We need a robotic camera dolly on rails for small television studios that can't spare an operator on the floor. The set is one straight track section, the self-driven dolly, a motorised lift and a pan-tilt head, all run over Ethernet from the control room. We'll build about 60 sets a year. It's a premium product: smooth pictures come before cost.

It carries cameras up to 20 kg on 3/8-16 screws. On straight track I want 3 m/s and 1 m/s² acceleration. The lift should give at least 450 mm of travel at 200 mm/s, with the camera's base at 1.45 m or lower at the bottom. For low shots the head goes straight onto the dolly, base under 0.5 m. Pan at least 300° in all, tilt 40° either way, both at 60°/s. The track must join our curved sections: 350 mm gauge, 25 mm round rails, 1,500 mm straights, 10 mm joint pins standing out 14 mm. Curves go down to 2.2 m radius. On a single straight section the dolly still needs 450 mm of run.

With lift and head off, the dolly must go through a 900 mm door and be no longer than 1.25 m. Two people lift it straight off the track and set it on the floor. Keep the whole set under 75 kg, including one track section and a 6 kg camera. Power is 230 V mains, 1,350 W at most, or a 48 V battery, and camera gear needs 12 V and 24 V from the dolly. A stop button or power cut must stop everything without the camera dropping. With power off, the crew must be able to push the dolly by hand. IP52, −10 to 45 °C.

# The design

## A tall load on a narrow track

The set comes to an estimated 67 kg. Without 4 kg of track, and with a 20 kg camera instead of the 6 kg one, 77 kg moves. With the camera fully raised I put the centre of mass 0.8 m above the rails. The dolly then tips sideways at 9.81 × 0.175 / 0.8 = 2.1 m/s², or under about 70 N at the camera.

Hooks under the rails would help little: the track's feet stand only 203 mm from the middle, and the dolly must lift straight off. So removable outriggers just above the floor must catch it; their reach has to be worked out. I take curves at 1 m/s, which is 0.45 m/s² at 2.2 m radius.

## Main choices

| Choice | Alternative | Why it loses |
|---|---|---|
| Four swivelling bogies | Fixed axles | With pivots 410 mm from the middle, the inner rail of a 2.2 m curve lies 11.7° off the wheels' line |
| Friction drive | Rack beside the rail | Every curved section already in use would need one |
| Ball-screw column | Scissor lift | Raising 343 N with its arms at 10° takes 343 / tan 10° = 1.9 kN, and it has more joints to rattle |
| One-sided head arm | Two-sided yoke | A yoke limits the camera's width; one crossed-roller bearing can take the 30 N m |

## Staying on the rail

Each bogie has two 80 mm wheels in tandem. Their 45° groove flanks centre them on the rail and wedge, for 1 / cos 45° = 1.41 times the grip. On the tightest curve the rails lie 356 mm apart across the pivots, so the two far bogies float from 1 mm inward to 10 mm outward on bronze slides. Pins stop the swivel at 14°.

The outer wheels stand 462 mm from the middle. With 18 mm left at each rail end, one section gives 540 mm of run. Two low barriers under the body end it while all wheels are still on the rails.

## Driving by grip alone

Acceleration takes 77 N, and I estimate 45 N of rolling drag: 122 N. A 400 W servo motor drives both wheels of one bogie through two ribbed belts at 3.88:1. At a rolling radius of 43.8 mm it gives 1.27 × 3.88 × 0.93 / 0.0438 = 104.6 N continuously and more for short spells. At 3 m/s it turns at about 2,540 rpm, below its rated 3,000.

Grip is the tighter limit. A quarter of the weight, 189 N, × 1.41 × an assumed friction of 0.6 gives 160 N. Accelerating toward the driven end with the camera raised takes about 38 N of weight off that bogie, which leaves 151 × 1.41 × 0.6 = 128 N for the 122 N needed, so the current is limited to 125 N. Flatter flanks, at 40°, would drag 3 N less but grip with only 118 N, just under the 119 N needed then. The margin is thin; an encoder on an undriven wheel therefore gives the position, and the drive eases off when the two readings differ.

## A stiff mast in a short housing

Camera, head and moving mast are about 35 kg, or 343 N; with friction and acceleration I allow 400 N. A 200 W motor, a 2:1 belt and a screw of 10 mm lead give 0.64 × 2 × 0.85 × 2π / 0.010 = 680 N. A ball screw runs back under load, so the motor has a power-off brake.

The moving tube is 60 × 120 × 3 mm. At 1 m/s² the camera and head push with 28 N, which bends the tube's top by about 0.1 mm over its 670 mm overhang.

Two ball carriages at the tube's foot run on a rail on the front plate. Two more, at the top of the back plate, guide a rail on the tube. The outer carriage centres are 602 mm apart at the bottom of the stroke but only 102 mm at the top. That is the price of a short housing, so I choose preloaded guides.

## Pan and tilt from one module

Both axes use a flat 100 W motor, a 1.25:1 belt and a hollow 80:1 strain-wave reducer: 0.28 × 100 × 0.72 = 20 N m. That holds 20 kg at 102 mm off the tilt axis, so cameras must be roughly balanced. At 60°/s the motors turn at 1,000 rpm.

Tilt has a brake; pan doesn't need to hold weight. A slip ring in the hollow pan reducer carries the head's feed, so pan needs no hard stop. The arm is an L-shaped box with 8 mm side walls.

## Pieces and processes at 60 sets

Nothing here repays a casting die or stamping tool.

| Pieces | Material | Process and what it asks |
|---|---|---|
| Chassis, 10 mm | aluminium 6061-T6 | laser, then milled seats |
| Deck, skirts, tray, covers | aluminium 5052-H32 | laser and fold; inside radius one thickness, except for the arm cover's rolled bend |
| Rails, moving tube | aluminium 6063-T6 | sawn, drilled in jigs |
| Arm, claw, cradle, mounts | aluminium 6061-T6 | milled; corners to suit the cutter |
| Hubs, wheel pulleys | aluminium 6061-T6 | turned; a pulley's bore and rim in one chucking |
| Wheel treads | TPU | moulded over a knurled, twice-grooved hub |
| Axles; kingpins | stainless 303; steel C45 | turned; bearing seats in one chucking |
| Far bogie slides | phosphor bronze | milled, reamed |
| Cable holder | mild steel S235 | laser and fold |

Motors, reducers, guides, ball screw, bearings, belts, supplies and drives are bought.

## Power, stopping and moving leads

The black tray under the chassis is the heat sink for supply and drive. At 40 W mean loss, 5 W/m²K and half a square metre with the deck, it runs 16 K above the room. The 48 V loads are 11.5 + 5 + 7.3 A, or 1,142 W: about 1,270 W from the wall at 90 % efficiency, without equipment plugged into the pass-through outlets.

Two stop buttons act through a safety relay. They remove torque from lift, pan and tilt and set both holding brakes; the travel drive brakes first. A dynamic brake takes over when power fails.

The driven bogie's leads make an S that gives with its swivel. The lift's leads hang in a rolling loop beside the mast.

## Assembly and service

The track is built first. The tray is wired on the bench, then screwed under the chassis; its leads to the control box end in one plug, reached through a hatch under that box. Bogies hang on nuts above the deck. The lift's screw stand is tightened from below only after both guides are fixed, so that the screw lines up with them. Belts go on slack, before their motors are drawn back. The head slides into a dovetail, where a safety pin clicks in before the thumb screw is tightened.

## Check against the brief

- **20 kg camera on 3/8-16 screws:** lift force suffices, 680 N for 400 N, and so does tilt torque if the centre of mass lies well within 102 mm of the tilt axis; the mast's guides and picture steadiness at full height are to be tested.
- **3 m/s:** met, at 2,540 of the motor's 3,000 rpm.
- **1 m/s²:** not shown. A set of 72 kg or more moves at least 82 kg with the heavy camera and takes 82 + 45 = 127 N, so the 125 N limit must be reset after weighing. Even at 77 kg there is only 128 N of grip for 122 N toward the driven end with the camera raised, and the arm's offset, which can unload that bogie as pan turns, has to be worked out. The treads are to be tested, as it takes a friction of at least 122 / (151 × 1.41) = 0.57. If the treads have less, two 200 W motors instead, one on each bogie of that end, would double the grip, but add weight and a second drive.
- **Lift:** met; 500 mm at 200 mm/s (motor at 2,400 of 3,000 rpm), camera base from 1,312 to 1,812 mm.
- **Low shots:** met, 454 mm. The mounting plate must come off to reach the head's screws.
- **Pan and tilt:** met for a balanced camera; 340° and 45° either way at 60°/s. A long camera may need tighter tilt limits, and under 40° that is a miss: the buyer must name the longest one, and the arm must grow if it touches.
- **Track:** met; gauge, rails, section length and pins as given. Each end has one pin and one socket; the buyer must confirm that the curves match.
- **Curves:** met; 11.7° and about 6 mm needed, 14° and 10 mm available.
- **Run on one section:** met, 540 mm. Speed there must be kept to about 0.45 m/s, so that at 1 m/s² the dolly stops within the last 110 mm, which the end flags mark.
- **Door and length:** met; 830 mm wide over handles and cable holder, 1,124 mm long over dampers.
- **Lifting off:** met; four handles, an estimated 32 to 37 kg for the bare dolly, and legs that reach below everything else.
- **Mass:** to be weighed. The 67 kg estimate meets it, but a dolly of 32 to 37 kg with 30 kg of lift and head, 4 kg of track and the 6 kg camera would make 72 to 77 kg. Chassis, skirts, handles and mounting plate must lose more than 77 − 75 = 2 kg, plus whatever the changes below add; the lift's plates stay, as its guides need them stiff. The sums for drive and tipping must then be redone.
- **Ethernet control:** sockets, switches and motion controller are there; to be tested with its software.
- **Power:** 12 V and 24 V outlets are there. Not shown on mains: the supplies must reach 1,142 / 1,350 = 85 % efficiency, and the pass-through outlets need a limit that keeps the total within 1,350 W. Missed on battery at full load: the DC inlet carries 16 A, or 768 W at 48 V, against 1,142 W, so not every axis can work at full power at once. The battery must also stay within 48 V when charged, but 13 lithium cells reach 54.6 V. Connectors, changeovers, contactor and dynamic brake must take that, and the inlet at least 1,142 / 39 = 29.3 A, as nearly empty cells give only 3 V each.
- **Stopping:** missed if the lift's belt breaks; the rest is to be tested. After a power cut at 3 m/s I estimate 3.8 m, and a normal stop at 1 m/s² takes 3² / 2 = 4.5 m, so on track that is run at full speed the end flags stand 5 m before the barriers. Pan has no brake and coasts to rest. The lift's brake holds through its belt; if that broke, the mast would run down onto its buffers. The brake must move to the ball screw, whose stand must grow taller to take it, with a sensor that sets it if the belt breaks.
- **Pushing by hand:** to be tested. There is no holding brake, so the dolly can roll on a slope and needs a hand-operated parking brake; the dynamic brake's drag grows with speed.
- **IP52 and −10 to 45 °C:** IP52 is missed as drawn: the lift's cap leaves 0.5 mm round the tube and 1 mm round its rail, and only a brush closes its cable slot, all above mains parts. It needs lip seals at all three, sealed seams and covered sockets, then a test. Heat isn't shown: at rated load the tray reaches 45 + 30 = 75 °C, which supply and drive must be rated for.
- **Cost:** not costed. The hollow billet arm is an expensive piece.

## Open points

These changes aren't in the model that follows.

- **Hold up its release:** outriggers, lift brake, parking brake, lighter dolly and mounting plate, battery feed, outlet limit, seals.

design.py (build123d, millimetres) builds the pieces and their assembly, and ends with product, the parts list, where each made piece names the folder of its shop programs. Its other words: bodies: what moves as one, the first standing still; joins: how the copies of a body hold; joints: a tree, each at 0 in the pose drawn; stops: copies that meet at the end of a range; couples: gears, screws, belts and cables; cables: drawn only; order: each copy with the way it comes from, and how far; show: about six seconds of the product at work; carries: the load of its use; yearly: how many are made in a year; spec: the ratings, loads, sizes and flows of such a product; drives: what moves each axis; tools: tool points with their payload. Part 1 of 5:

FILE: design.py
"""Robotic camera dolly: one track section, the dolly, its motorised lift and the pan-tilt head."""

import functools
from math import asin, copysign, cos, degrees, hypot, pi, radians, sin, tan

from build123d import *


UP, DOWN, LEFT, RIGHT, FRONT, BACK = (0, 0, 1), (0, 0, -1), (-1, 0, 0), (1, 0, 0), (0, -1, 0), (0, 1, 0)
SIDES = (-1, 1)
CUT = Mode.SUBTRACT
LEAD_IN = 0.5
PITCH = {3: 0.5, 4: 0.7, 5: 0.8, 6: 1, 8: 1.25, 10: 1.5}
CLEARANCE = {3: 3.4, 4: 4.5, 5: 5.5, 6: 6.6, 8: 9, 10: 11}
COUNTERBORE = {3: 6.5, 4: 8, 5: 10, 6: 11}
CLINCH = {3: (4.2, 6.3, 1.5), 4: (5.4, 7.9, 2)}  # shank, body, height
SHEET, SKIRT_T = 1.5, 2  # every fold has an inside radius of one thickness

# Track
RAIL_L, RAIL_D, RAIL_WALL, GAUGE, RAIL_Z = 1500, 25, 4, 350, 55
TRACK_X = 25  # middle of the section, from the middle of the dolly
PLUG_D, PLUG_L, PLUG_SCREW, PLUG_NECK, PIN_D, PIN_L = 16.8, 35, 20, 15, 10, 14
JOINT_SCREW = 7  # from the rail's end; locks the pin of the next section
SLEEPER_L, SLEEPER_W, SLEEPER_T, SLEEPER_PITCH, SLEEPER_TOP = 454, 40, 6, 455, 35
SLEEPER_XS = [(k - 1.5) * SLEEPER_PITCH for k in range(4)]
SADDLE_W, SADDLE_H, SADDLE_SCREW_X, FOOT_Y = 20, 11, 12, 203
FLAG_SCREW_X, FLAG_SCREW_Y, FLAG_LANE, FLAG_L, FLAG_H = 10, 90, 76, 140, 28  # an end flag covers the last 110 mm of the run
BARRIER_LANE, BARRIER_W, BARRIER_H, BARRIER_SUNK = 24, 30, 32, 8  # one lane for each way; any sleeper takes a barrier
BARRIER_SCREW_XY = [(s * 11, 0) for s in SIDES]

# Dolly body
BODY_L, BODY_W, CORNER_L, CORNER_ANGLE = 1070, 590, 111, 28
SIDE_HALF = BODY_L / 2 - CORNER_L
END_HALF = BODY_W / 2 - CORNER_L * tan(radians(CORNER_ANGLE))
CORNER_FACE = CORNER_L / cos(radians(CORNER_ANGLE))
SIDE_MITRE, END_MITRE = tan(radians(CORNER_ANGLE / 2)), tan(radians(45 - CORNER_ANGLE / 2))
DECK_Z, SKIRT_H, FLANGE_W, SEAM, FLANGE_SCREW_IN = 218, 150, 64, 1.2, 52
LAP_TOP, LAP_BOTTOM, LAP_SCREW, LAP_SCREW_DOWN = 36, 15, 18, 23
CHASSIS_T, CHASSIS_IN, RAIL_NOTCH = 10, 40, 100
CHASSIS_Z = DECK_Z - SHEET - CHASSIS_T
HANDLE_X, HANDLE_Z, HANDLE_L, HANDLE_H, HANDLE_OUT, HANDLE_TOP, HANDLE_PITCH = 189, 192, 120, 40, 40, 16, 40
BAR_H, BAR_T = 26, 16
DAMPER_L, DAMPER_H, DAMPER_OUT = 60, 32, 27
STOP_X, STOP_Y, STOP_HOLE = 512, 150, 22.5
HOLDER_X, HOLDER_W, HOLDER_T, HOLDER_FROM, HOLDER_TO, HOLDER_WEB = -365, 30, 3, 250, 495, 56
HOLDER_SCREW_X = HOLDER_X - 2
HOLDER_SCREW_XY = [(HOLDER_SCREW_X, y) for y in (258, 282)]  # the third screw is in its foot
BATTERY_XY = [(x, s * y) for x in (388, 411) for y in (28, 58, 115) for s in SIDES]  # holes for the battery holder
PLATE_AF, PLATE_T, RECESS_T, RECESS_PLAY = 345, 12, 2, 6  # the lift stands in the recess
PLATE_SCREW_XY = [(sx * 103, sy * 102) for sx in SIDES for sy in SIDES]
LIFT_SCREW_XY = [(x, s * y) for x, y in ((-120, 47), (0, 62), (120, 47)) for s in SIDES]
LOOP_W, LOOP_H, LOOP_T, LOOP_BAR, LOOP_Y = 126, 40, 14, 14, 162
TRAY_FROM, TRAY_TO, TRAY_W, TRAY_Z, TRAY_LIP = -380, 250, 230, 78.5, 22
TRAY_SCREW_XY = [(x, s * (TRAY_W / 2 + 12)) for x in (-350, -160, 30, 220) for s in SIDES]
GLAND_D, GLAND_Y, GLAND_ZS = 16, 85, {"encoder": 136, "motor": 164, "stop": 192}
CLIP_BORE, CLIP_T, CLIP_SCREW = 10, 1.2, 11  # P-clip
CLIP_H, STOP_CLIP_XY = CLIP_BORE / 2 + CLIP_T, (430, GLAND_Y)
SENSOR_SCREW_Y, SENSOR_HOLE = 12, 12
SENSOR_LEAD_XY = [(24, s * (FLAG_LANE - SENSOR_SCREW_Y)) for s in SIDES]
LEG_D, LEG_Z, LEG_XY = 16, 47, [(sx * 290, sy * 240) for sx in SIDES for sy in SIDES]  # off the track it stands on these
STRIKER_T, STRIKER_W, BUMPER_D, BUMPER_L, BUMPER_Z, BUMPER_STUD = 20, 30, 30, 40, 62, 16
STRIKER_SCREW_XY = [(0, s * 8) for s in SIDES]

# Control box
BOX_X, BOX_L, BOX_WIDE, BOX_NARROW, BOX_H = -331, 278, 340, 260, 50
BOX_SCREW_XY = [(x, s * 98) for x in (-99, 111) for s in SIDES]
LID_SCREW_Y, LID_SCREW_Z, SOCKET_Z = 70, 13, 25.5
BOX_EARTH_XY, LIFT_EARTH_XY, TRAY_EARTH_XY, LUG_T = (-69, 94), (106, 56), (40, 0), 1.5
HATCH_X, HATCH_L, HATCH_W = 50, 152, 160  # in the deck, under the box
LOOM_XY, LOOM_W, LOOM_L, LOOM_TOP, LOOM_DEEP = (8, -14), 30, 70, 6, 32  # the connector between box and tray
LOOM_SCREW_XY = [(0, s * (LOOM_L / 2 + 6)) for s in SIDES]
HEAD_SOCKET_Y, HEAD_SOCKET_Z = -96, 33
STANDOFF_H, SPACER_H = 8, 8
BOARD_L, BOARD_W, BOARD_T, BOARD_HOLE = 90, 70, 1.6, 3.2
BOARD_HOLE_XY = [(sx * (BOARD_L / 2 - 6), sy * (BOARD_W / 2 - 4)) for sx in SIDES for sy in SIDES]
BOARD_PORTS = {"Supply": (-30, -28), "Out B": (-19, -28), "Out A": (-8, -28), "CAN A": (7, -28), "CAN B": (25, -28), "CAN C": (7, -20), "CAN D": (25, -20),
               "Coil": (-28, 28), "Stop": (-17, 28), "Panel": (16, 28), "A": (39, -9), "B": (39, 9)}
BOX_BOARD_XY = (-78, -45)
# Cut-outs of the panel connectors: Neutrik D series, IEC 60320 C13 and C14, USB A. Size (one number: round), screw holes, flange
CUTOUTS = {"D": (24, [(-9.5, 12), (9.5, -12)], (26, 31)),
           "C13": ((32.5, 24.8), [(0, -17), (0, 17)], (36.5, 41)),
           "C14": ((47, 27.5), [(0, -17.5), (0, 17.5)], (51, 42)),
           "USB": ((8, 15), [(0, -12), (0, 12)], (12, 31))}
NEAR_PANEL = {"Outlet 12 V": ("D", (24,)), "Outlet 24 V": ("D", (52,)), "XLR outlet": ("D", (80,)), "Mains outlet": ("C13", (117, 172)), "USB outlet": ("USB", (144.5,))}
FAR_PANEL = {"Mains inlet": ("C14", (80,)), "Mains outlet": ("C13", (127,)), "DC inlet": ("D", (162,)), "Network socket": ("D", (192, 221, 250))}
XLR_PINS = {"Outlet 12 V": 4, "Outlet 24 V": 5, "XLR outlet": 3, "DC inlet": 3}  # no lead fits a socket of another voltage
LATCHES = {"Outlet 12 V": "Latch 12 V", "Outlet 24 V": "Latch 24 V", "XLR outlet": "XLR latch"}
LAMP_D, LAMP_COLUMNS, LAMP_ROW = 12, (16, 38), 10

# Bought electrical units: length, width, height, screw holes
UNITS = {"Dolly supply": (240, 115, 41, [(sx * 90, sy * 40) for sx in SIDES for sy in SIDES]),
         "Changeover": (100, 60, 35, [(-35, 0), (35, 0)]),
         "Contactor": (50, 44, 55, [(-17, 0), (17, 0)]),
         "Safety relay": (100, 45, 45, [(-35, 0), (35, 0)]),
         "Dynamic brake": (70, 50, 40, [(-22, 0), (22, 0)]),
         "Travel drive": (140, 80, 30, [(sx * 55, sy * 28) for sx in SIDES for sy in SIDES]),
         "Braking resistor": (130, 40, 20, [(-50, 0), (50, 0)]),
         "Lift supply": (220, 62, 31, [(-85, 0), (85, 0)]),
         "Lift drive": (140, 26, 80, [(-55, 0), (55, 0)])}
TRAY_UNITS = {"Dolly supply": (-130, -53), "Changeover": (-305, 55), "Safety relay": (-312, -55), "Contactor": (-190, 70),
              "Travel drive": (130, 62), "Dynamic brake": (165, -25), "Braking resistor": (130, -82)}
MODULES = {"Ethernet switch": (90, 55, 20), "Motion controller": (70, 40, 12), "Converter 24 V": (80, 50, 22), "Converter 12 V": (80, 50, 22), "Head drive": (42, 40, 14), "Lift changeover": (60, 34, 20),
           "Lift Ethernet switch": (50, 34, 14)}
BOX_MODULES = {"Ethernet switch": (-78, 45), "Motion controller": (8, 58)}
CONVERTERS = {"Converter 24 V": (85, -45), "Converter 12 V": (85, 45)}  # they lie on the box's floor with heat-sink paste; their nuts hang in the deck's hatch
EAR, EAR_T = 4, 2

# Bogies; heights from the axles
KINGPIN_X, WHEEL_X = 410, 52
RUN = RAIL_L / 2 - KINGPIN_X - WHEEL_X - 18  # to either side of the middle of this one section; a laid track has any length
STRIKER_X = RUN + BUMPER_L + (STRIKER_T + SLEEPER_W - SLEEPER_PITCH) / 2  # at the end of the run its bumper meets the barrier
FLOAT = (-1, 10)  # inward for the gauge's tolerance, outward for curves down to a radius of 1.9 m
WHEEL_D, FLANGE_D, WHEEL_W, HUB_D, AXLE_D = 80, 92, 30, 72, 12  # the wheel's size is taken at the rail's crown
KEY_Z, KEY_W, KEY_DEPTH = 8, 4, 1.5  # two grooves in the hub's knurled rim hold the tread
GROOVE_ROOT, GROOVE_ANGLE = 78, 45  # the flanks wedge on the rail, which gives 1.41 times the grip
AXLE_Z, TREAD_GIVE = RAIL_Z + RAIL_D / 2 + WHEEL_D / 2, 0.15  # the dolly's weight presses the treads so far
BLOCK_L, BLOCK_W, BLOCK_Z, BLOCK_H = 56, 36, 42, 46
BLOCK_TOP = BLOCK_Z + BLOCK_H
CHEEK_T, CHEEK_R = 8, 19
CHEEK_SCREW_X = 21
CHEEK_SCREW_XY = [(s * CHEEK_SCREW_X, z) for s in SIDES for z in (BLOCK_Z + 8, BLOCK_TOP - 8)]
DOWEL_D, DOWEL_L, DOWEL_OUT, DOWEL_SEAT, DOWEL_SLIP = 6, 16, 7, 5.98, 6.02  # pressed into the block, a slip fit in the cheeks
DOWEL_XY = [(s * CHEEK_SCREW_X, BLOCK_Z + BLOCK_H / 2) for s in SIDES]
BEARINGS = {"6001": (12, 28, 8, 17.1), "6901": (12, 24, 6, 15.8)}  # bore, outside, width, inner ring
SEATS = {size: round(sizes[1] - 0.02, 2) for size, sizes in BEARINGS.items()}  # N7
PAD_L, PAD_T, TONGUE_W, TONGUE_L, SLIDE_BOSS, CAP_WASHER_T = 96, 5, 20, 30, 16, 2
SLIDE_PLAY = 0.9  # over chassis and deck, for the plate's tolerance and the coat
SWIVEL, SWIVEL_PIN_D, SWIVEL_SEAT, SWIVEL_PIN_L, SWIVEL_PIN_X = 14, 6, 5.98, 24, 14  # two pins outside each bogie allow the swivel that curves need, and no more
SWIVEL_PIN_XY = [(s * SWIVEL_PIN_X, ((BLOCK_W + SWIVEL_PIN_D) / 2 + CHEEK_T + SWIVEL_PIN_X * sin(radians(SWIVEL))) / cos(radians(SWIVEL))) for s in SIDES]
ENCODER_D, ENCODER_L, TETHER_XY = 50, 29, (-10, 33)  # on an idle wheel
UNDER = CHASSIS_Z - AXLE_Z
RIBS, RIB_PITCH, RIB_DEPTH, RIB_ANGLE, RIM_W = 4, 2.34, 2.2, 40, 12  # ISO 9982 profile PJ
WHEEL_PULLEY_D, MOTOR_PULLEY_D, PULLEY_Y, PULLEY_HUB = 100, 24, 28, 7
MOTOR_Z, MOTOR_Y, BRACKET_T, BRACKET_HALF, BRACKET_SCREW_Z = 52.5, 62, 8, 58, 77
BRACKET_SCREW_XS, TAKE_UP, BRACKET_WASHER_T = (-52, -40, 40, 52), 5, 2
GUARD_SCREW_XY = [(s * 46, BRACKET_SCREW_Z - MOTOR_Z) for s in SIDES]
SERVO, SERVO_PILOT, SERVO_PCD, SERVO_FLANGE, SERVO_SHAFT_L = 60, 50, 70, 8, 30  # 60 mm servo flange
TRAVEL_MOTOR_L, TRAVEL_SHAFT, LIFT_MOTOR_L, LIFT_SHAFT = 110, 14, 120, 11

# Lift; heights from the underside of its foot
LIFT_Z = DECK_Z + PLATE_T - RECESS_T
HOUSING_W, HOUSING_D, HOUSING_H, BEVEL_L, BEVEL_ANGLE = 296, 160, 264, 28, 32
COLUMN_W, COLUMN_H, WALL_T, CAP_T, FOOT_T = 100, 705, 6, 6, 12
INNER_W, INNER_D, INNER_WALL, INNER_L = 60, 120, 3, 794
STROKE, RAISED, LOWEST, OVERRUN = 500, 110, 46, 10  # the buffers stand an overrun beyond either end of the stroke
INNER_Z = LIFT_Z + LOWEST + RAISED
FOOT_SCREW_XS = (-95, -35, 35, 95)
GUIDE_SCREW_HS = [72 + 120 * k for k in range(6)]
GUIDE_FROM, GUIDE_TO, GUIDE_W, GUIDE_T, CARRIAGE_H, CARRIAGE_HOLES = 24, 703, 24, 8.5, 14, 28  # wide miniature guide, size 12
CARRIAGE_ZS = (22, 112)
# The second guide is turned round: its rail rides on the inner column's back, its carriages stay at the top of the back plate
BACK_CARRIAGE_HS, COLUMN_RAIL_L, STRIP_W, STRIP_T = (590, 670), 670, 16, 8
RAIL_SCREW_ZS, RAIL_SUNK = [15 + 80 * k for k in range(9)], 4.5
COVER_SCREW_HS, SHOULDER_SCREW_X, CAP_SCREW_X = ((40, 120, 200), (320, 410, 500, 590, 680)), 75, 36
BRUSH_X, BRUSH_W, BRUSH_L = -40.5, 13, 104
BALL_SCREW_D, BALL_SCREW_LEAD, BALL_SCREW_TOP = 16, 10, 670
STAND_TOP, SUPPORT_PILOT, SUPPORT_PCD, SUPPORT_FLANGE = 54, 36, 44, 15  # FK12 bearing unit
SCREW_STAND_XY, STAND_SUNK = [(sx * 15, sy * 40) for sx in SIDES for sy in SIDES], 6.5
REST_D, REST_L, REST_STUD, REST_XY = 20, 40, 10, [(0, s * 37) for s in SIDES]  # the lower buffers, under the nut block
NUT_BLOCK_Z = STAND_TOP + REST_L + OVERRUN - LOWEST
NUT_BLOCK_T, NUT_D, NUT_PCD, NUT_FLANGE = 22, 28, 38, 10  # DIN 69051 nut 16 x 10
NUT_SCREW_XY = [(sx * NUT_PCD / 2 * sin(radians(45)), sy * NUT_PCD / 2 * cos(radians(45))) for sx in SIDES for sy in SIDES]
BORE_PLAY = 1.5  # between the raw bore of the inner column and what goes into it
CLEAT_T, CLEAT_L, CLEAT_H, CLEAT_SCREW_YS, CLEAT_BOLT_IN, CLEAT_BOLT_Y = 12, 96, 20, (-42, -12, 12, 42), 6.5, 27
CLEAT_Z = NUT_BLOCK_Z + NUT_BLOCK_T + CLEAT_H / 2
CLEAT_BOLT_XY = [(sx * (INNER_W / 2 - INNER_WALL - CLEAT_BOLT_IN), sy * CLEAT_BOLT_Y) for sx in SIDES for sy in SIDES]
STOP_FROM, STOP_TO, STOP_H, STOP_T, STOP_SUNK, BUFFER_D, BUFFER_T = 4, 72, 20, 12, 6, 16, 11
LIFT_MOTOR_X, LIFT_MOTOR_H, LIFT_PULLEY_H = 98, 44, 14
MOTOR_STAND_XY = [(sx * 11, sy * 39) for sx in SIDES for sy in SIDES]
BACK_UNITS = {"Lift supply": (112, 126), "Lift drive": (59, 130)}  # on the back plate, seen from behind
BACK_BOARD_XY, BACK_INLET_XY, BACK_DC_XY, CHANGEOVER_XY = (-86, 210), (-120, 108), (65, 40), (-125, -5)
BACK_SOCKET_XY = [(x, h) for x in (-50, -80) for h in (86, 130)]
BACK_SWITCH_XY = (-63, 48)  # the Ethernet switch, under its two sockets
STOP_MID = LOWEST + CLEAT_Z
BUFFER_XY = ((INNER_W + BUFFER_D) / 2, STOP_MID + STROKE + OVERRUN + (STOP_H + BUFFER_D) / 2)
LIMIT_W, LIMIT_L, LIMIT_T, LIMIT_SCREW, LIMIT_GAP, LIMIT_TRIP = 8, 28, 11, 8, 1.5, 2  # the stop block passes a switch sideways, and trips it 8 mm before the buffer
LIMIT_XY = [((INNER_W - LIMIT_W) / 2 - LIMIT_GAP, STOP_MID + end + s * (STOP_H / 2 + LIMIT_TRIP)) for s, end in zip(SIDES, (0, STROKE))]
RESISTOR_XY, RESISTOR_HOLES = (60, 232), [(-10.7, 19.85), (10.7, -19.85)]  # 50 W aluminium-housed resistor
SOCKET_BOX_W, SOCKET_BOX_H, SOCKET_BOX_OUT, SOCKET_BOX_DOWN = 56, 48, 23, 26
SOCKET_BOX_SCREW_XY = [(s * 22, -18) for s in SIDES]
FEED_Y, FEED_Z, FEED_HOLE = -38, 132, 24  # where the head's feed enters the inner column
DUCT_L, DUCT_W, DUCT_H, DUCT_WALL, DUCT_Y = 250, 25, 10, 0.8, -61  # keeps the cables on the foot off the edges of its holes and window
LOOP_X, MOVING_CLIP_Z, FIXED_CLIP_H = INNER_W / 2 + CLIP_H, FEED_Z - 22, 385  # the ends of its rolling loop
CLAW_Z, CLAW_W, CLAW_L, CLAW_H, SPIGOT_H = INNER_Z + INNER_L, 98, 130, 30, 22
CLAW_SCREW_X, CLAW_SCREW_Y, PLUNGER_XY, PLUNGER_STROKE = 16, 30, (-34, -38), 3
DOVETAIL_H, DOVETAIL_LAND, DOVETAIL_ANGLE, DOVETAIL_PLAY = 12, 7, 60, 0.4
RAMP_ANGLE, FLARE_W, FLARE_L = 30, 6, 10  # the plates' ends push their safety pins down, and the claw's mouths guide the head in
SLIDE_HALF, SLIDE_W, SLIDE_H, THUMB_L = 38, 118, 21, 40
SLIDE_Z = CLAW_Z + CLAW_H - DOVETAIL_H
SLIDE_SCREW_XY = [(sx * 12, sy * 38) for sx in SIDES for sy in SIDES]

# Head; heights from the underside of the arm
DISC_D, DISC_T, COLLAR_D, BASE_H, INLET_Z = 168, 5, 91, 21, 13
HEAD_HUB_D, HEAD_HUB_L, HUB_GAP, HUB_SPIGOT, HUB_PCD = 80, 32, 1, 36, 66
BASE_Z = SLIDE_Z + SLIDE_H
ARM_Z = BASE_Z + BASE_H + HEAD_HUB_L + HUB_GAP
ARM_OUT, ARM_IN, ARM_END, ARM_H, LIMB_H, ARM_D = -217, -155, 66, 344, 61, 110
ARM_R_OUT, ARM_R_IN, ARM_R_TOP, ARM_R_END, ARM_R_EDGE, TILT_H = 80, 28, 25, 8, 3, 292
ARM_WALL, END_WALL, ROOF, PAN_PLATE_X, LEDGE = 8, 6, 5, -122, 5
PAN_SCREW_XS, PAN_SCREW_Y, BOSS_R = (-104, 50), 40, 7
PAN_SCREW_XY = [(x, s * PAN_SCREW_Y) for x in PAN_SCREW_XS for s in SIDES]
ARM_COVER_HS, ARM_COVER_X = (100, 200, 300), -129
LAMP_X, LAMP_HS, PLUG_XZ = -197, (247, 268, 289), (-169, 322)
HEAD_BOARD_H, HEAD_DRIVE_H, HEAD_DRIVE_Y = 144, 82, 23
# Drive module of pan and tilt; z runs into the arm from its outer face, x toward the motor
REDUCER_D, REDUCER_Z, REDUCER_L, REDUCER_PCD, REDUCER_RATIO = 84, 5, 19, 76, 80  # hollow strain-wave unit, size 17
OUTPUT_D, OUTPUT_OUT, OUTPUT_PCD, INPUT_D, HOLLOW_D = 64, 14, 52, 25, 19
BRAKE_D, BRAKE_L, BRAKE_PCD = 64, 13, 56
FLAT_MOTOR_X, FLAT_MOTOR_D, FLAT_MOTOR_L, FLAT_MOTOR_Z, FLAT_MOTOR_PCD, FLAT_SHAFT, FLAT_PILOT = 78, 60, 25, 34, 44, 6, 20
MOUNT_T, MOUNT_W, MOUNT_HALF, MOUNT_SUNK, HEAD_PULLEY_Z = 3, 30, 45, 22, 38
MOUNT_SCREW_XY = [(sx * 9, sy * 39) for sx in SIDES for sy in SIDES]
MOUNT_TAKE_UP, MOUNT_SLOT, MOUNT_NOTCH_R = 2, 3.6, 4  # either way; the slots' width is ISO 273 coarse
READ_ANGLE, READ_FROM, READ_TO, READ_W, READ_SCREW = 45, 28, 46.5, 8, 55  # its slot ends inside the dust seal's lip
RIDE_HEIGHT = 0.25  # of a read head over its ring, set by a shim under the head's tab
TUBE_D, TUBE_WALL, MOUNT_CLIP_Y = 18, 1, -28
SLIP_L, SLIP_ROTOR, SLIP_FLATS, SLIP_OUT = 35, 10, 8, 8  # capsule slip ring in the pan axis
BRIDGE_ANGLE, BRIDGE_R, BRIDGE_D, PILLAR_H = -30, 52, 46, 40
SEAL_D, SEAL_W, RING_D, RING_T = 96, 5, 76, 2
# Toothed pulleys of 3 mm pitch: teeth, bore, width, length of the hub. Only the motors' have flanges, so a belt slides onto the other from its side
PULLEYS = {"Screw pulley": (60, 10, 10, 7), "Lift motor pulley": (30, LIFT_SHAFT, 10, 7), "Reducer pulley": (40, INPUT_D, 8, 0), "Head motor pulley": (32, FLAT_SHAFT, 8, 0)}
CRADLE_T, CRADLE_R, CRADLE_DROP, SHELF_W, SHELF_DROP, SHELF_T, CRADLE_ROUND = 16, 55, 193, 80, 168, 11, 8
CRADLE_X = ARM_IN + HUB_GAP + HEAD_HUB_L
SHELF_SCREW_YS, SHELF_SCREW_DOWN = (-26, 0, 26), 11
CAMERA_X, CLAMP_W, CLAMP_H, CLAMP_SCREW_Y = -3, 50, 18, 25
SEAT_HALF, SEAT_W, SEAT_L, SEAT_H, CAMERA_SCREW_Y, CAMERA_THREAD = 15, 76, 160, 21, 35, 9.525  # 3/8-16 UNC
CAMERA_SCREW_L, CAMERA_SCREW_OUT = 16, 4.5  # ISO 1222
CAMERA_SCREW_SUNK = SEAT_H + CAMERA_SCREW_OUT - CAMERA_SCREW_L
CATCH_THREAD, CATCH_PIN, CATCH_STROKE, CATCH_HOLE = 10, 5, 4, 22  # the camera plate's safety pin, sunk in the shelf
TILT_Z = ARM_Z + TILT_H
SHELF_Z = TILT_Z - SHELF_DROP
SEAT_Z = SHELF_Z + CLAMP_H - DOVETAIL_H
CAMERA_Z = SEAT_Z + SEAT_H
LENS_H, LENS_Y = 73, -270


# ---------------------------------------------------------------- places and features

def spot(point, normal=UP):
    """A place on a face: z out of the face, and y upward if the face stands."""
    across = RIGHT if abs(normal[2]) > 0.99 else Vector(UP).cross(Vector(normal))
    return Location(Plane(point, x_dir=across, z_dir=normal))


def spots(points, z=0, normal=UP):
    return [spot((x, y, z), normal) for x, y in points]


def within(frames, places):
    return [frame * place for frame in frames for place in places]


def moved(places, z):
    return [place * Pos(0, 0, z) for place in places]


def circle_of(pcd, count, start=0):
    return [(pcd / 2 * cos(radians(start + 360 * k / count)), pcd / 2 * sin(radians(start + 360 * k / count))) for k in range(count)]


def shifted(points, by):
    return [(x + by[0], y + by[1]) for x, y in points]


def block(x0, x1, y0, y1, z0, z1, r=0, mode=Mode.ADD):
    """A block between its faces, with upright corners of radius r."""
    with BuildSketch(Plane.XY.offset(z0)) as plan:
        with Locations(((x0 + x1) / 2, (y0 + y1) / 2)):
            RectangleRounded(x1 - x0, y1 - y0, r) if r else Rectangle(x1 - x0, y1 - y0)
    extrude(plan.sketch, z1 - z0, dir=UP, mode=mode)


def centred(length, width, z0, z1, r=0, mode=Mode.ADD):
    block(-length / 2, length / 2, -width / 2, width / 2, z0, z1, r, mode)


def disc(d, z0, z1, at=(0, 0), mode=Mode.ADD):
    with Locations((*at, (z0 + z1) / 2)):
        Cylinder(d / 2, z1 - z0, mode=mode)


def rod(place, d, length):
    with Locations(place):
        Cylinder(d / 2, length, align=(Align.CENTER, Align.CENTER, Align.MIN))


def prism(plane, outline, thickness, r=0, mode=Mode.ADD):
    with BuildSketch(plane) as plan:
        Polygon(*outline, align=None)
        if r:
            fillet(plan.vertices(), r)
    extrude(plan.sketch, thickness, dir=plane.z_dir, mode=mode)


def turned(profile, mode=Mode.ADD):
    """A body of revolution about z, from points (diameter, z)."""
    with BuildSketch(Plane.XZ) as half:
        Polygon(*[(d / 2, z) for d, z in profile], align=None)
    revolve(half.sketch, Axis.Z, mode=mode)


def drill(places, d, depth):
    with Locations(*places):
        Cylinder(d / 2, depth, align=(Align.CENTER, Align.CENTER, Align.MAX), mode=CUT)


def cone(places, mouth, d):
    with Locations(*places):
        Cone(d / 2, mouth / 2, (mouth - d) / 2, align=(Align.CENTER, Align.CENTER, Align.MAX), mode=CUT)


def tap(places, m, depth, spare=3):
    """A blind tapped hole, drilled some pitches deeper than its thread."""
    drill(places, m, depth)
    drill(places, m - PITCH[m], depth + spare * PITCH[m])


def countersink(places, m, depth):
    drill(places, CLEARANCE[m], depth)
    cone(places, 2.24 * m, CLEARANCE[m])


def counterbore(places, m, sunk, depth):
    drill(places, CLEARANCE[m], depth)
    drill(places, COUNTERBORE[m], sunk)


def seat(places, d, depth):
    """A bore that fits, with its lead-in."""
    drill(places, d, depth)
    cone(places, d + 2 * LEAD_IN, d)


def slot(places, length, width, depth):
    for place in places:
        with BuildSketch(Plane(place)) as plan:
            SlotOverall(length, width)
        extrude(plan.sketch, depth, dir=-Plane(place).z_dir, mode=CUT)


def setback(angle, t):
    """From the outer corner of a fold to where the flat ends."""
    return 2 * t * tan(radians(angle / 2))


def hinge(plane, a, b, angle, t, r):
    start, end = plane.from_local_coords(a), plane.from_local_coords(b)
    return Axis(end + plane.z_dir * (t + r if angle > 0 else -r), start - end)


def beyond(plane, a, b, angle, t, r=None):
    """The plane of the flat that follows a fold along the edge a-b: its origin at b, x toward a, y away from the fold."""
    axis = hinge(plane, a, b, angle, t, r or t)
    origin = axis.position + (plane.from_local_coords(b) - axis.position).rotate(Axis((0, 0, 0), axis.direction), angle)
    return Plane(origin, x_dir=axis.direction, z_dir=plane.z_dir.rotate(Axis((0, 0, 0), axis.direction), angle))


def fold(plane, a, b, angle, t, r=None):
    """Adds the fold to a sheet that lies left of a-b and above the plane; a positive angle folds it up."""
    edge = Face(Wire.make_polygon([plane.from_local_coords(p) for p in ((*a, 0), (*b, 0), (*b, t), (*a, t))]))
    axis = hinge(plane, a, b, angle, t, r or t)
    revolve(edge, axis if angle > 0 else axis.reverse(), abs(angle))
    return beyond(plane, a, b, angle, t, r)


def rectangle(x0, x1, y0, y1):
    return [(x0, y0), (x1, y0), (x1, y1), (x0, y1)]


def octagon(inset):
    """The body's plan, inset from the outside of the skirt."""
    x, y, side, end = BODY_L / 2 - inset, BODY_W / 2 - inset, SIDE_HALF - inset * SIDE_MITRE, END_HALF - inset * END_MITRE
    return [(side, -y), (x, -end), (x, end), (side, y), (-side, y), (-x, end), (-x, -end), (-side, -y)]


def on_corner(along, inset, sx, sy):
    """A point in plan, along a corner face from the long side and inset from it."""
    c, s = cos(radians(CORNER_ANGLE)), sin(radians(CORNER_ANGLE))
    return (sx * (SIDE_HALF + along * c - inset * s), sy * (BODY_W / 2 - along * s - inset * c))


def cut_out(places, kind, depth):
    size, screws, _ = CUTOUTS[kind]
    outside = moved(places, depth)
    drill(within(outside, spots(screws)), CLEARANCE[3], depth)
    if kind == "D":
        drill(outside, size, depth)
    else:
        for place in places:
            prism(Plane(place), rectangle(-size[0] / 2, size[0] / 2, -size[1] / 2, size[1] / 2), depth, 2, CUT)


SIDE_SCREW_XY = [(x, -(BODY_W / 2 - FLANGE_SCREW_IN)) for x in (-370, 0, 370)] + [on_corner(46, FLANGE_SCREW_IN, s, -1) for s in SIDES]
END_SCREW_XY = [(BODY_L / 2 - FLANGE_SCREW_IN, s * 186) for s in SIDES]
FLANGE_SCREW_XY = [(s * x, s * y) for s in SIDES for x, y in SIDE_SCREW_XY + END_SCREW_XY]
LAPS = {(sx, sy): spot((*on_corner(CORNER_FACE - LAP_SCREW, 0, sx, sy), -LAP_SCREW_DOWN), (sx * sin(radians(CORNER_ANGLE)), sy * cos(radians(CORNER_ANGLE)), 0)) for sx in SIDES for sy in SIDES}
HANDLES = [spot((sx * HANDLE_X, sy * BODY_W / 2, HANDLE_Z), (0, sy, 0)) for sy in SIDES for sx in SIDES]
DAMPERS = [spot((s * BODY_L / 2, 0, HANDLE_Z), (s, 0, 0)) for s in SIDES]
BARS = moved(HANDLES + [place * Pos(-HANDLE_PITCH / 2, 0, 0) for place in DAMPERS], -SKIRT_T)
HOLDER_FOOT = spot((HOLDER_SCREW_X, BODY_W / 2, HANDLE_Z), BACK)
BAR_PLACES = BARS + moved([HOLDER_FOOT], -SKIRT_T)
HANDLE_HOLES = spots([(k * HANDLE_PITCH, 0) for k in (-1, 0, 1)])
DAMPER_HOLES = spots([(s * HANDLE_PITCH / 2, 0) for s in SIDES])
BAR_HOLES = [spot((s * HANDLE_PITCH / 2, CHASSIS_Z - HANDLE_Z - BAR_H, -BAR_T / 2), FRONT) for s in SIDES]
KINGPIN_XY = [(sx * KINGPIN_X, sy * GAUGE / 2) for sy in SIDES for sx in (1, -1)]  # the first is driven; the far two float
SERVO_XY = circle_of(SERVO_PCD, 4, 45)
OUTBOARD = [Pos(x, y, 0) * Rot(0, 0, 180 * (y < 0)) for x, y in KINGPIN_XY]
STRIKERS = [Rot(0, 0, turn) * Pos(-STRIKER_X, BARRIER_LANE, 0) for turn in (0, 180)]


# ---------------------------------------------------------------- track

def make_rail():
    with BuildPart() as rail:
        with BuildSketch(Plane.YZ):
            Circle(RAIL_D / 2)
            Circle(RAIL_D / 2 - RAIL_WALL, mode=CUT)
        extrude(amount=RAIL_L / 2, both=True)
        holes = [x + s * SADDLE_SCREW_X for x in SLEEPER_XS for s in SIDES] + [s * (RAIL_L / 2 - PLUG_SCREW) for s in SIDES] + [RAIL_L / 2 - JOINT_SCREW]
        drill(spots([(x, 0) for x in holes], -RAIL_D / 2, DOWN), 4, RAIL_WALL + 2)
    return rail.part


def plug_outline():
    """The part of a joiner that sits in the rail, with a neck for its set screw"""
    return [(PLUG_D - 2, -PLUG_L), (PLUG_D, 1 - PLUG_L), (PLUG_D, -PLUG_SCREW - 3), (PLUG_NECK, -PLUG_SCREW - 3), (PLUG_NECK, 3 - PLUG_SCREW), (PLUG_D, 3 - PLUG_SCREW), (PLUG_D, 0)]


def make_rail_pin():
    pin = PIN_D - 0.05
    with BuildPart() as joiner:
        turned([(0, -PLUG_L), *plug_outline(), (pin + 5, 0), (pin, 2.5), (pin, PIN_L - 3), (pin - 4, PIN_L), (0, PIN_L)])
    return joiner.part


def make_rail_socket():
    with BuildPart() as joiner:
        turned([(PIN_D, -PLUG_L), *plug_outline(), (PIN_D + 5.4, 0), (PIN_D, -2.7)])
        drill([spot((0, -PLUG_D / 2, -JOINT_SCREW), FRONT)], CLEARANCE[4], PLUG_D / 2)
    return joiner.part


def make_sleeper():
    with BuildPart() as sleeper:
        centred(SLEEPER_W, SLEEPER_L, -SLEEPER_T, 0)
        drill(spots([(sx * SADDLE_SCREW_X, sy * GAUGE / 2) for sx in SIDES for sy in SIDES]), CLEARANCE[4], SLEEPER_T)
        drill(spots([(0, s * FOOT_Y) for s in SIDES]), 6, SLEEPER_T)
        drill(spots([(sx * FLAG_SCREW_X, sy * FLAG_SCREW_Y) for sx in SIDES for sy in SIDES]), 4, SLEEPER_T)
        drill(spots(shifted(BARRIER_SCREW_XY, (0, BARRIER_LANE))), 6, SLEEPER_T)
    return sleeper.part


def make_saddle():
    with BuildPart() as saddle:
        with BuildSketch(Plane.YZ):
            Rectangle(SADDLE_W, SADDLE_H, align=(Align.CENTER, Align.MIN))
            with Locations((0, RAIL_Z - SLEEPER_TOP)):
                Circle(RAIL_D / 2, mode=CUT)
        extrude(amount=SLEEPER_W / 2, both=True)
        drill(spots([(s * SADDLE_SCREW_X, 0) for s in SIDES], 0, DOWN), CLEARANCE[4], SADDLE_H)
    return saddle.part


def make_flag():
    """Breaks the beam of an optical switch"""
    root = FLAG_LANE - FLAG_SCREW_Y + 1.5 * SHEET
    with BuildPart() as flag:
        block(-FLAG_L / 2, FLAG_L / 2, root, 8, 0, SHEET)
        blade = fold(Plane.XY, (-FLAG_L / 2, root), (FLAG_L / 2, root), 90, SHEET)
        prism(blade, rectangle(0, FLAG_L, 0, FLAG_H - 2 * SHEET), SHEET)
        drill(spots([(s * FLAG_SCREW_X, 0) for s in SIDES], SHEET), CLEARANCE[4], SHEET)
    return flag.part


def make_barrier():
    """Ends the run; low enough to pass under the skirt"""
    with BuildPart() as barrier:
        centred(SLEEPER_W, BARRIER_W, 0, BARRIER_H)
        counterbore(spots(BARRIER_SCREW_XY, BARRIER_H), 6, BARRIER_SUNK, BARRIER_H)
    return barrier.part


# ---------------------------------------------------------------- dolly body

def make_chassis():
    """The plate that carries everything"""
    bar_xy = [(p.position.X, p.position.Y) for p in within(BAR_PLACES, BAR_HOLES)]
    edge_x, edge_y = BODY_L / 2 - 3, BODY_W / 2 - 3
    with BuildPart() as chassis:
        with BuildSketch() as plan:
            Polygon(*octagon(CHASSIS_IN), align=None)
            with Locations((-HANDLE_X, 0), (HANDLE_X, 0)):
                Rectangle(64, 2 * edge_y)
            with Locations((HOLDER_SCREW_X, edge_y / 2)):
                Rectangle(64, edge_y)
            with Locations(*[(s * edge_x / 2, -s * HANDLE_PITCH / 2) for s in SIDES]):
                Rectangle(edge_x, 64)
            fillet(plan.vertices(), 5)
            for x0, x1 in ((TRAY_FROM + 20, -135), (135, TRAY_TO - 12), (TRAY_TO + 10, 375)):
                with Locations(((x0 + x1) / 2, 0)):
                    RectangleRounded(x1 - x0, 172, 20, mode=CUT)
            RectangleRounded(190, 150, 30, mode=CUT)
            with Locations(*[(sx * x, sy * 186) for x in (94, 284) for sx in SIDES for sy in SIDES]):
                RectangleRounded(164, 90, 15, mode=CUT)
            with Locations((-461, 0), (461, 0)):
                RectangleRounded(28, 250, 10, mode=CUT)
        extrude(amount=CHASSIS_T)
        seat(spots(KINGPIN_XY[:2], 0, DOWN), AXLE_D, CHASSIS_T)
        for x, y in KINGPIN_XY[2:]:
            block(x - TONGUE_W / 2, x + TONGUE_W / 2, y - TONGUE_L / 2 + FLOAT[0], y + TONGUE_L / 2 + FLOAT[1], 0, CHASSIS_T, 4.5, CUT)
        drill(spots(FLANGE_SCREW_XY + BATTERY_XY + shifted([*BOX_SCREW_XY, BOX_EARTH_XY], (BOX_X, 0)), CHASSIS_T), 4, CHASSIS_T)
        drill(spots(bar_xy + TRAY_SCREW_XY + HOLDER_SCREW_XY, CHASSIS_T), 5, CHASSIS_T)
        drill(spots(PLATE_SCREW_XY, CHASSIS_T), 10, CHASSIS_T)
        drill(spots(shifted([STOP_CLIP_XY], (0, CLIP_SCREW)), CHASSIS_T), 3, CHASSIS_T)
        drill(within(OUTBOARD[:2], spots(SWIVEL_PIN_XY, 0, DOWN)), SWIVEL_SEAT, CHASSIS_T)
        countersink(spots(LEG_XY, CHASSIS_T) + within(STRIKERS, spots(STRIKER_SCREW_XY, CHASSIS_T)), 6, CHASSIS_T)
    return chassis.part


def make_leg():
    """z = 0 lies on the chassis"""
    with BuildPart() as leg:
        disc(LEG_D, LEG_Z - CHASSIS_Z, 0)
        tap([spot((0, 0, 0))], 6, 17)
    return leg.part


def make_striker():
    """Hangs from the chassis, leans on the tray's floor, and carries a bumper below it"""
    with BuildPart() as striker:
        centred(STRIKER_T, STRIKER_W, LEG_Z - CHASSIS_Z, 0)
        tap(spots(STRIKER_SCREW_XY), 6, 17)
        drill([spot((STRIKER_T / 2, 0, BUMPER_Z - CHASSIS_Z), RIGHT)], 8, STRIKER_T)
    return striker.part


def make_deck():
    with BuildPart() as deck:
        with BuildSketch() as plan:
            Polygon(*octagon(5), align=None)
            fillet(plan.vertices(), 5)
            with Locations(*[(s * (STOP_X + 14), STOP_Y) for s in SIDES]):
                SlotOverall(62, 34, mode=CUT)
            with Locations(*shifted(KINGPIN_XY[2:], (0, sum(FLOAT) / 2))):
                SlotOverall(SLIDE_BOSS + FLOAT[1] - FLOAT[0] + 1, SLIDE_BOSS + 1, rotation=90, mode=CUT)
            with Locations((BOX_X + HATCH_X, 0)):
                RectangleRounded(HATCH_L, HATCH_W, 20, mode=CUT)
        extrude(amount=-SHEET)
        drill(spots(KINGPIN_XY[:2]), AXLE_D + 1, SHEET)
        drill(spots(FLANGE_SCREW_XY + BATTERY_XY + shifted([*BOX_SCREW_XY, BOX_EARTH_XY], (BOX_X, 0))), CLEARANCE[4], SHEET)
        drill(spots(HOLDER_SCREW_XY), CLEARANCE[5], SHEET)
        drill(spots(PLATE_SCREW_XY), CLEARANCE[10], SHEET)
    return deck.part


def top_flange(plane, length, first_mitre, last_mitre):
    reach = FLANGE_W - 2 * SKIRT_T
    prism(plane, [(0, 0), (length, 0), (length - reach * last_mitre, reach), (reach * first_mitre, reach)], SKIRT_T)


def side_skirt(holder_holes):
    """A long side with both corner faces; their top flanges lie on the deck."""
    t, half, tall = SKIRT_T, SIDE_HALF - setback(CORNER_ANGLE, SKIRT_T), SKIRT_H - SKIRT_T
    corner_l = CORNER_FACE - setback(CORNER_ANGLE, t) - 4.5
    face = Plane((0, -BODY_W / 2, -t), x_dir=LEFT, z_dir=BACK)
    with BuildPart() as skirt:
        prism(face, rectangle(0, half, -tall, 0), t)
        top_flange(fold(face, (half - SEAM, 0), (0, 0), 90, t), half - SEAM, 0, SIDE_MITRE)
        corner = fold(face, (half, -tall), (half, 0), CORNER_ANGLE, t)
        prism(corner, rectangle(0, tall, 0, corner_l), t)
        top_flange(fold(corner, (0, corner_l), (0, SEAM), 90, t), corner_l - SEAM, SIDE_MITRE, END_MITRE)
        mirror(about=Plane.YZ)
        drill(spots(SIDE_SCREW_XY, t), CLEARANCE[4], t)
        drill([LAPS[s, -1] for s in SIDES], CLINCH[4][0], t)
        drill(within([Pos(0, 0, -DECK_Z) * place for place in HANDLES[:2]], HANDLE_HOLES), CLEARANCE[6], t)
        if holder_holes:
            drill(spots([(-x, -y) for x, y in HOLDER_SCREW_XY], t), CLEARANCE[5], t)
            drill([Rot(0, 0, 180) * Pos(0, 0, -DECK_Z) * HOLDER_FOOT], CLEARANCE[5], t)
    return skirt.part


def make_front_skirt():
    return side_skirt(False)


def make_rear_skirt():
    return side_skirt(True)


def end_skirt(stop_y):
    """An end face with the hole for its stop button; its tapered tabs lap over the corner faces."""
    t, tall, angle = SKIRT_T, SKIRT_H - SKIRT_T, 90 - CORNER_ANGLE
    half = END_HALF + t / cos(radians(CORNER_ANGLE)) - setback(angle, t)
    flange = END_HALF - 2 * t * END_MITRE - SEAM
    face = Plane((BODY_L / 2, 0, -t), x_dir=FRONT, z_dir=LEFT)
    with BuildPart() as skirt:
        prism(face, rectangle(0, half, -tall, 0), t)
        prism(face, rectangle(GAUGE / 2 - RAIL_NOTCH / 2, GAUGE / 2 + RAIL_NOTCH / 2, -tall - 10, 8 - tall), t, 5, CUT)  # clears the rail in curves
        top_flange(fold(face, (flange, 0), (0, 0), 90, t), flange, 0, END_MITRE)
        prism(fold(face, (half, -tall), (half, 0), angle, t), [(0, 0), (tall, 0), (tall, LAP_BOTTOM), (0, LAP_TOP)], t)
        mirror(about=Plane.XZ)
        drill(spots([(STOP_X, stop_y)], t), STOP_HOLE, t)
        drill(spots(END_SCREW_XY, t), CLEARANCE[4], t)
        drill(moved([LAPS[1, s] for s in SIDES], t), CLEARANCE[4], t)
        drill(within([Pos(0, 0, -DECK_Z) * DAMPERS[1]], DAMPER_HOLES), CLEARANCE[6], t)
    return skirt.part


def make_right_skirt():
    return end_skirt(STOP_Y)


def make_left_skirt():
    return end_skirt(-STOP_Y)


def backing(length, holes, thread):
    """Takes screws behind the skirt, and hands their load to the chassis"""
    top = CHASSIS_Z - HANDLE_Z
    with BuildPart() as bar:
        block(-length / 2, length / 2, top - BAR_H, top, -BAR_T, 0)
        drill(holes, thread, BAR_T)
        drill(BAR_HOLES, CLEARANCE[5], BAR_H)
    return bar.part


def make_backing_bar():
    return backing(HANDLE_L - 20, HANDLE_HOLES, 6)


def make_holder_bar():
    return backing(HANDLE_PITCH + 16, [spot((0, 0, 0))], 5)


def make_handle():
    underside = Plane((0, HANDLE_TOP - HANDLE_H, 0), x_dir=LEFT, z_dir=BACK)
    with BuildPart() as handle:
        prism(underside, rectangle(-HANDLE_L / 2, HANDLE_L / 2, 0, HANDLE_OUT), HANDLE_H, 2)
        prism(underside, rectangle(6 - HANDLE_L / 2, HANDLE_L / 2 - 6, 6, HANDLE_OUT - 6), 15, 7, CUT)  # finger grip
        counterbore(moved(HANDLE_HOLES, HANDLE_OUT), 6, 16, HANDLE_OUT)
    return handle.part


def make_cable_holder():
    t, end = HOLDER_T, HOLDER_TO - BODY_W / 2
    edge, reach = HOLDER_W / 2 - 2 * t, end - 2 * t
    with BuildPart() as holder:
        block(-HOLDER_W / 2, edge, HOLDER_FROM - BODY_W / 2, end, 0, t)
        web = fold(Plane.XY, (edge, 2 * t), (edge, end), -90, t)
        prism(web, [(0, 0), (reach, 0), (reach, HOLDER_WEB), (0, 12)], t)
        foot = fold(web, (reach, 2 * t), (reach, HOLDER_WEB), -90, t)  # lies on the skirt
        prism(foot, rectangle(0, HOLDER_WEB - 2 * t, 0, HOLDER_W - 2 * t), t)
        drill([Pos(-HOLDER_X, t - BODY_W / 2, -DECK_Z - SKIRT_T) * HOLDER_FOOT], CLEARANCE[5], t)
        drill(spots(shifted(HOLDER_SCREW_XY, (-HOLDER_X, -BODY_W / 2)), t), CLEARANCE[5], t)
        drill(spots([(x, 30 + 52 * k) for x in (-9.5, 0.5) for k in range(4)], t), 5, t)
    return holder.part


GLANDS = [spot((TRAY_TO, GLAND_Y, z - TRAY_Z), RIGHT) for z in GLAND_ZS.values()] + [spot((TRAY_FROM, s * GLAND_Y, GLAND_ZS["motor"] - TRAY_Z), LEFT) for s in SIDES]

def make_tray():
    """With chassis and deck it closes in the supply and the drive, and its walls shed their heat"""
    t, half, x0, x1 = SHEET, TRAY_W / 2 - 2 * SHEET, TRAY_FROM + 2 * SHEET, TRAY_TO - 2 * SHEET
    length, wall_h, lap = x1 - x0, CHASSIS_Z - TRAY_Z - 4 * t, t - 0.7
    with BuildPart() as tray:
        block(x0, x1, 0, half, 0, t)
        wall = fold(Plane.XY, (x1, half), (x0, half), 90, t)
        prism(wall, [(0, 0), (length, 0), (length + 2 * t, 2 * t), (length + 2 * t, wall_h), (-2 * t, wall_h), (-2 * t, 2 * t)], t)
        prism(fold(wall, (length + 2 * t, wall_h), (-2 * t, wall_h), -90, t), rectangle(0, length + 4 * t, 0, TRAY_LIP - t), t)
        mirror(about=Plane.XZ)
        for a, b in (((x1, -half), (x1, half)), ((x0, half), (x0, -half))):
            prism(fold(Plane.XY, a, b, 90, t), [(0, 0), (2 * half, 0), (2 * half + lap, lap), (2 * half + lap, wall_h + t + lap), (-lap, wall_h + t + lap), (-lap, lap)], t)
        drill(GLANDS, GLAND_D + 0.4, t)
        drill(spots(TRAY_SCREW_XY, CHASSIS_Z - TRAY_Z), CLEARANCE[5], t)
        drill(spots([p for name, at in TRAY_UNITS.items() for p in shifted(UNITS[name][3], at)], t), CLEARANCE[4], t)
        drill(spots([(0, s * FLAG_LANE + k * SENSOR_SCREW_Y) for s in SIDES for k in SIDES], t), CLEARANCE[3], t)
        drill(spots(SENSOR_LEAD_XY, t), SENSOR_HOLE, t)
        drill(spots([TRAY_EARTH_XY], t), CLINCH[4][0], t)
        with Locations(*STRIKERS):
            Box(STRIKER_T + 0.8, STRIKER_W + 2, 2 * t, mode=CUT)
    return tray.part


def box_edge(x, inset=0):
    """Half the control box's width at x, inset from its slanted panels."""
    taper = (BOX_WIDE - BOX_NARROW) / 2 / BOX_L
    return (BOX_WIDE + BOX_NARROW) / 4 - x * taper - inset * hypot(1, taper)


def ears(name):
    return [(s * (MODULES[name][0] / 2 - EAR), 0) for s in SIDES]


FLOOR_X = BOX_L / 2 - 3 * SHEET
FLOOR = [(x, s * box_edge(x, 2 * SHEET + 0.3)) for x, s in ((-FLOOR_X, -1), (FLOOR_X, -1), (FLOOR_X, 1), (-FLOOR_X, 1))]
NEAR, FAR = beyond(Plane.XY, *FLOOR[:2], 90, SHEET), beyond(Plane.XY, *FLOOR[2:], 90, SHEET)


def on_panel(panel, along, above=0):
    """The place of a connector on the inside of a panel of the control box."""
    return spot(panel.from_local_coords((along, SOCKET_Z - 2 * SHEET + above, SHEET)), tuple(-panel.z_dir))


BOX_SOCKETS = [(name, kind, on_panel(panel, s)) for panel, rows in ((NEAR, NEAR_PANEL), (FAR, FAR_PANEL)) for name, (kind, at) in rows.items() for s in at]
BOX_LAMPS, BOX_BUTTONS = ([on_panel(FAR, s, row) for s in LAMP_COLUMNS] for row in (LAMP_ROW, -LAMP_ROW))
STANDOFF_XY = shifted(BOARD_HOLE_XY, BOX_BOARD_XY) + [p for name, at in BOX_MODULES.items() for p in shifted(ears(name), at)]
CONVERTER_XY = [p for name, at in CONVERTERS.items() for p in shifted(ears(name), at)]
LID_HOLES = [spot((sx * BOX_L / 2, sy * LID_SCREW_Y, LID_SCREW_Z), (sx, 0, 0)) for sx in SIDES for sy in SIDES]
HEAD_SOCKET = spot((BOX_L / 2, HEAD_SOCKET_Y, HEAD_SOCKET_Z), RIGHT)


def make_box_base():
    t, tall = SHEET, BOX_H - 3 * SHEET - 0.2
    length = (Vector(FLOOR[1]) - Vector(FLOOR[0])).length
    with BuildPart() as base:
        prism(Plane.XY, FLOOR, t)
        for a, b in (FLOOR[:2], FLOOR[2:]):
            prism(fold(Plane.XY, a, b, 90, t), [(0, 0), (length, 0), (length + 2, 2), (length + 2, tall - 2), (length, tall), (0, tall), (-2, tall - 2), (-2, 2)], t)
        for s in SIDES:
            reach = LID_SCREW_Y + 30
            prism(fold(Plane.XY, (s * FLOOR_X, -s * reach), (s * FLOOR_X, s * reach), 90, t), rectangle(0, 2 * reach, 0, 18), t)
        for _, kind, place in BOX_SOCKETS:
            cut_out([place], kind, t)
        drill(moved(BOX_LAMPS + BOX_BUTTONS, t), LAMP_D + 0.3, t)
        drill(moved(LID_HOLES, -t), CLINCH[3][0], t)
        drill(spots(STANDOFF_XY + CONVERTER_XY, t), CLINCH[3][0], t)
        drill(spots([*BOX_SCREW_XY, BOX_EARTH_XY], t), CLEARANCE[4], t)
        drill(spots(shifted(LOOM_SCREW_XY, LOOM_XY), t), CLEARANCE[3], t)
        prism(Plane.XY, shifted(rectangle(-LOOM_W / 2, LOOM_W / 2, -LOOM_L / 2, LOOM_L / 2), LOOM_XY), t, 2, CUT)
    return base.part


def make_box_lid():
    t, x = SHEET, BOX_L / 2 - 2 * SHEET
    top = Plane((0, 0, BOX_H), x_dir=RIGHT, z_dir=DOWN)
    with BuildPart() as lid:
        prism(top, [(-x, -box_edge(-x)), (x, -box_edge(x)), (x, box_edge(x)), (-x, box_edge(-x))], t)
        for s in SIDES:
            half = box_edge(s * x)
            prism(fold(top, (s * x, -s * half), (s * x, s * half), 90, t), rectangle(0, 2 * half, 0, BOX_H - 2 * t - 0.5), t)
        drill(LID_HOLES, CLEARANCE[3], t)
        drill([HEAD_SOCKET], LAMP_D + 0.3, t)
    return lid.part


def make_controller_board():
    """One design serves dolly, lift and head"""
    with BuildPart() as board:
        centred(BOARD_L, BOARD_W, 0, BOARD_T, 3)
        drill(spots(BOARD_HOLE_XY, BOARD_T), BOARD_HOLE, BOARD_T)
    return board.part


LOOP_SCREW_XY = [(sx * (LOOP_W - LOOP_BAR) / 2, sy * LOOP_Y) for sy in SIDES for sx in SIDES]


def make_mounting_plate():
    """Carries the lift; or, without it, the head, by four M5 x 40 through its slide plate."""
    with BuildPart() as plate:
        with BuildSketch() as plan:
            RegularPolygon(PLATE_AF / 2, 8, major_radius=False, rotation=22.5)
            fillet(plan.vertices(), 5)
        extrude(amount=PLATE_T)
        centred(HOUSING_W + RECESS_PLAY, HOUSING_D + RECESS_PLAY, PLATE_T - RECESS_T, PLATE_T, 6.5, CUT)
        countersink(spots(PLATE_SCREW_XY, PLATE_T), 10, PLATE_T)
        countersink(spots(LIFT_SCREW_XY, 0, DOWN), 8, PLATE_T)
        countersink(spots(LOOP_SCREW_XY, 0, DOWN), 6, PLATE_T)
        countersink(spots(SLIDE_SCREW_XY, 0, DOWN), 5, PLATE_T)
    return plate.part


def make_plate_handle():
    with BuildPart() as handle:
        with BuildSketch(Plane.XZ):
            RectangleRounded(LOOP_W, 2 * LOOP_H, 16)
            RectangleRounded(LOOP_W - 2 * LOOP_BAR, 2 * (LOOP_H - 11), 9, mode=CUT)
            Rectangle(LOOP_W, LOOP_H, align=(Align.CENTER, Align.MAX), mode=CUT)
        extrude(amount=LOOP_T / 2, both=True)
        tap(spots([(x, 0) for x, _ in LOOP_SCREW_XY[:2]], 0, DOWN), 6, 15)
    return handle.part


# ---------------------------------------------------------------- bogies

def make_kingpin():
    """z = 0 is its shoulder on the upper bearing."""
    collar, deck, end = UNDER - PAD_T - BLOCK_TOP, UNDER + CHASSIS_T - BLOCK_TOP, -BLOCK_H - 0.1
    shank = AXLE_D - 0.03
    with BuildPart() as pin:
        turned([(0, end), (AXLE_D - 1, end), (AXLE_D, end + 0.5), (AXLE_D, 0), (16, 0), (16, 2), (26, 2), (26, collar), (shank, collar), (shank, deck - 1.5), (shank - 1, deck - 1),
                (7.8, deck - 1), (7.8, deck + 2), (10, deck + 2), (10, deck + 16), (8, deck + 17), (0, deck + 17)])
        tap([spot((0, 0, end), DOWN)], 8, 14)
    return pin.part
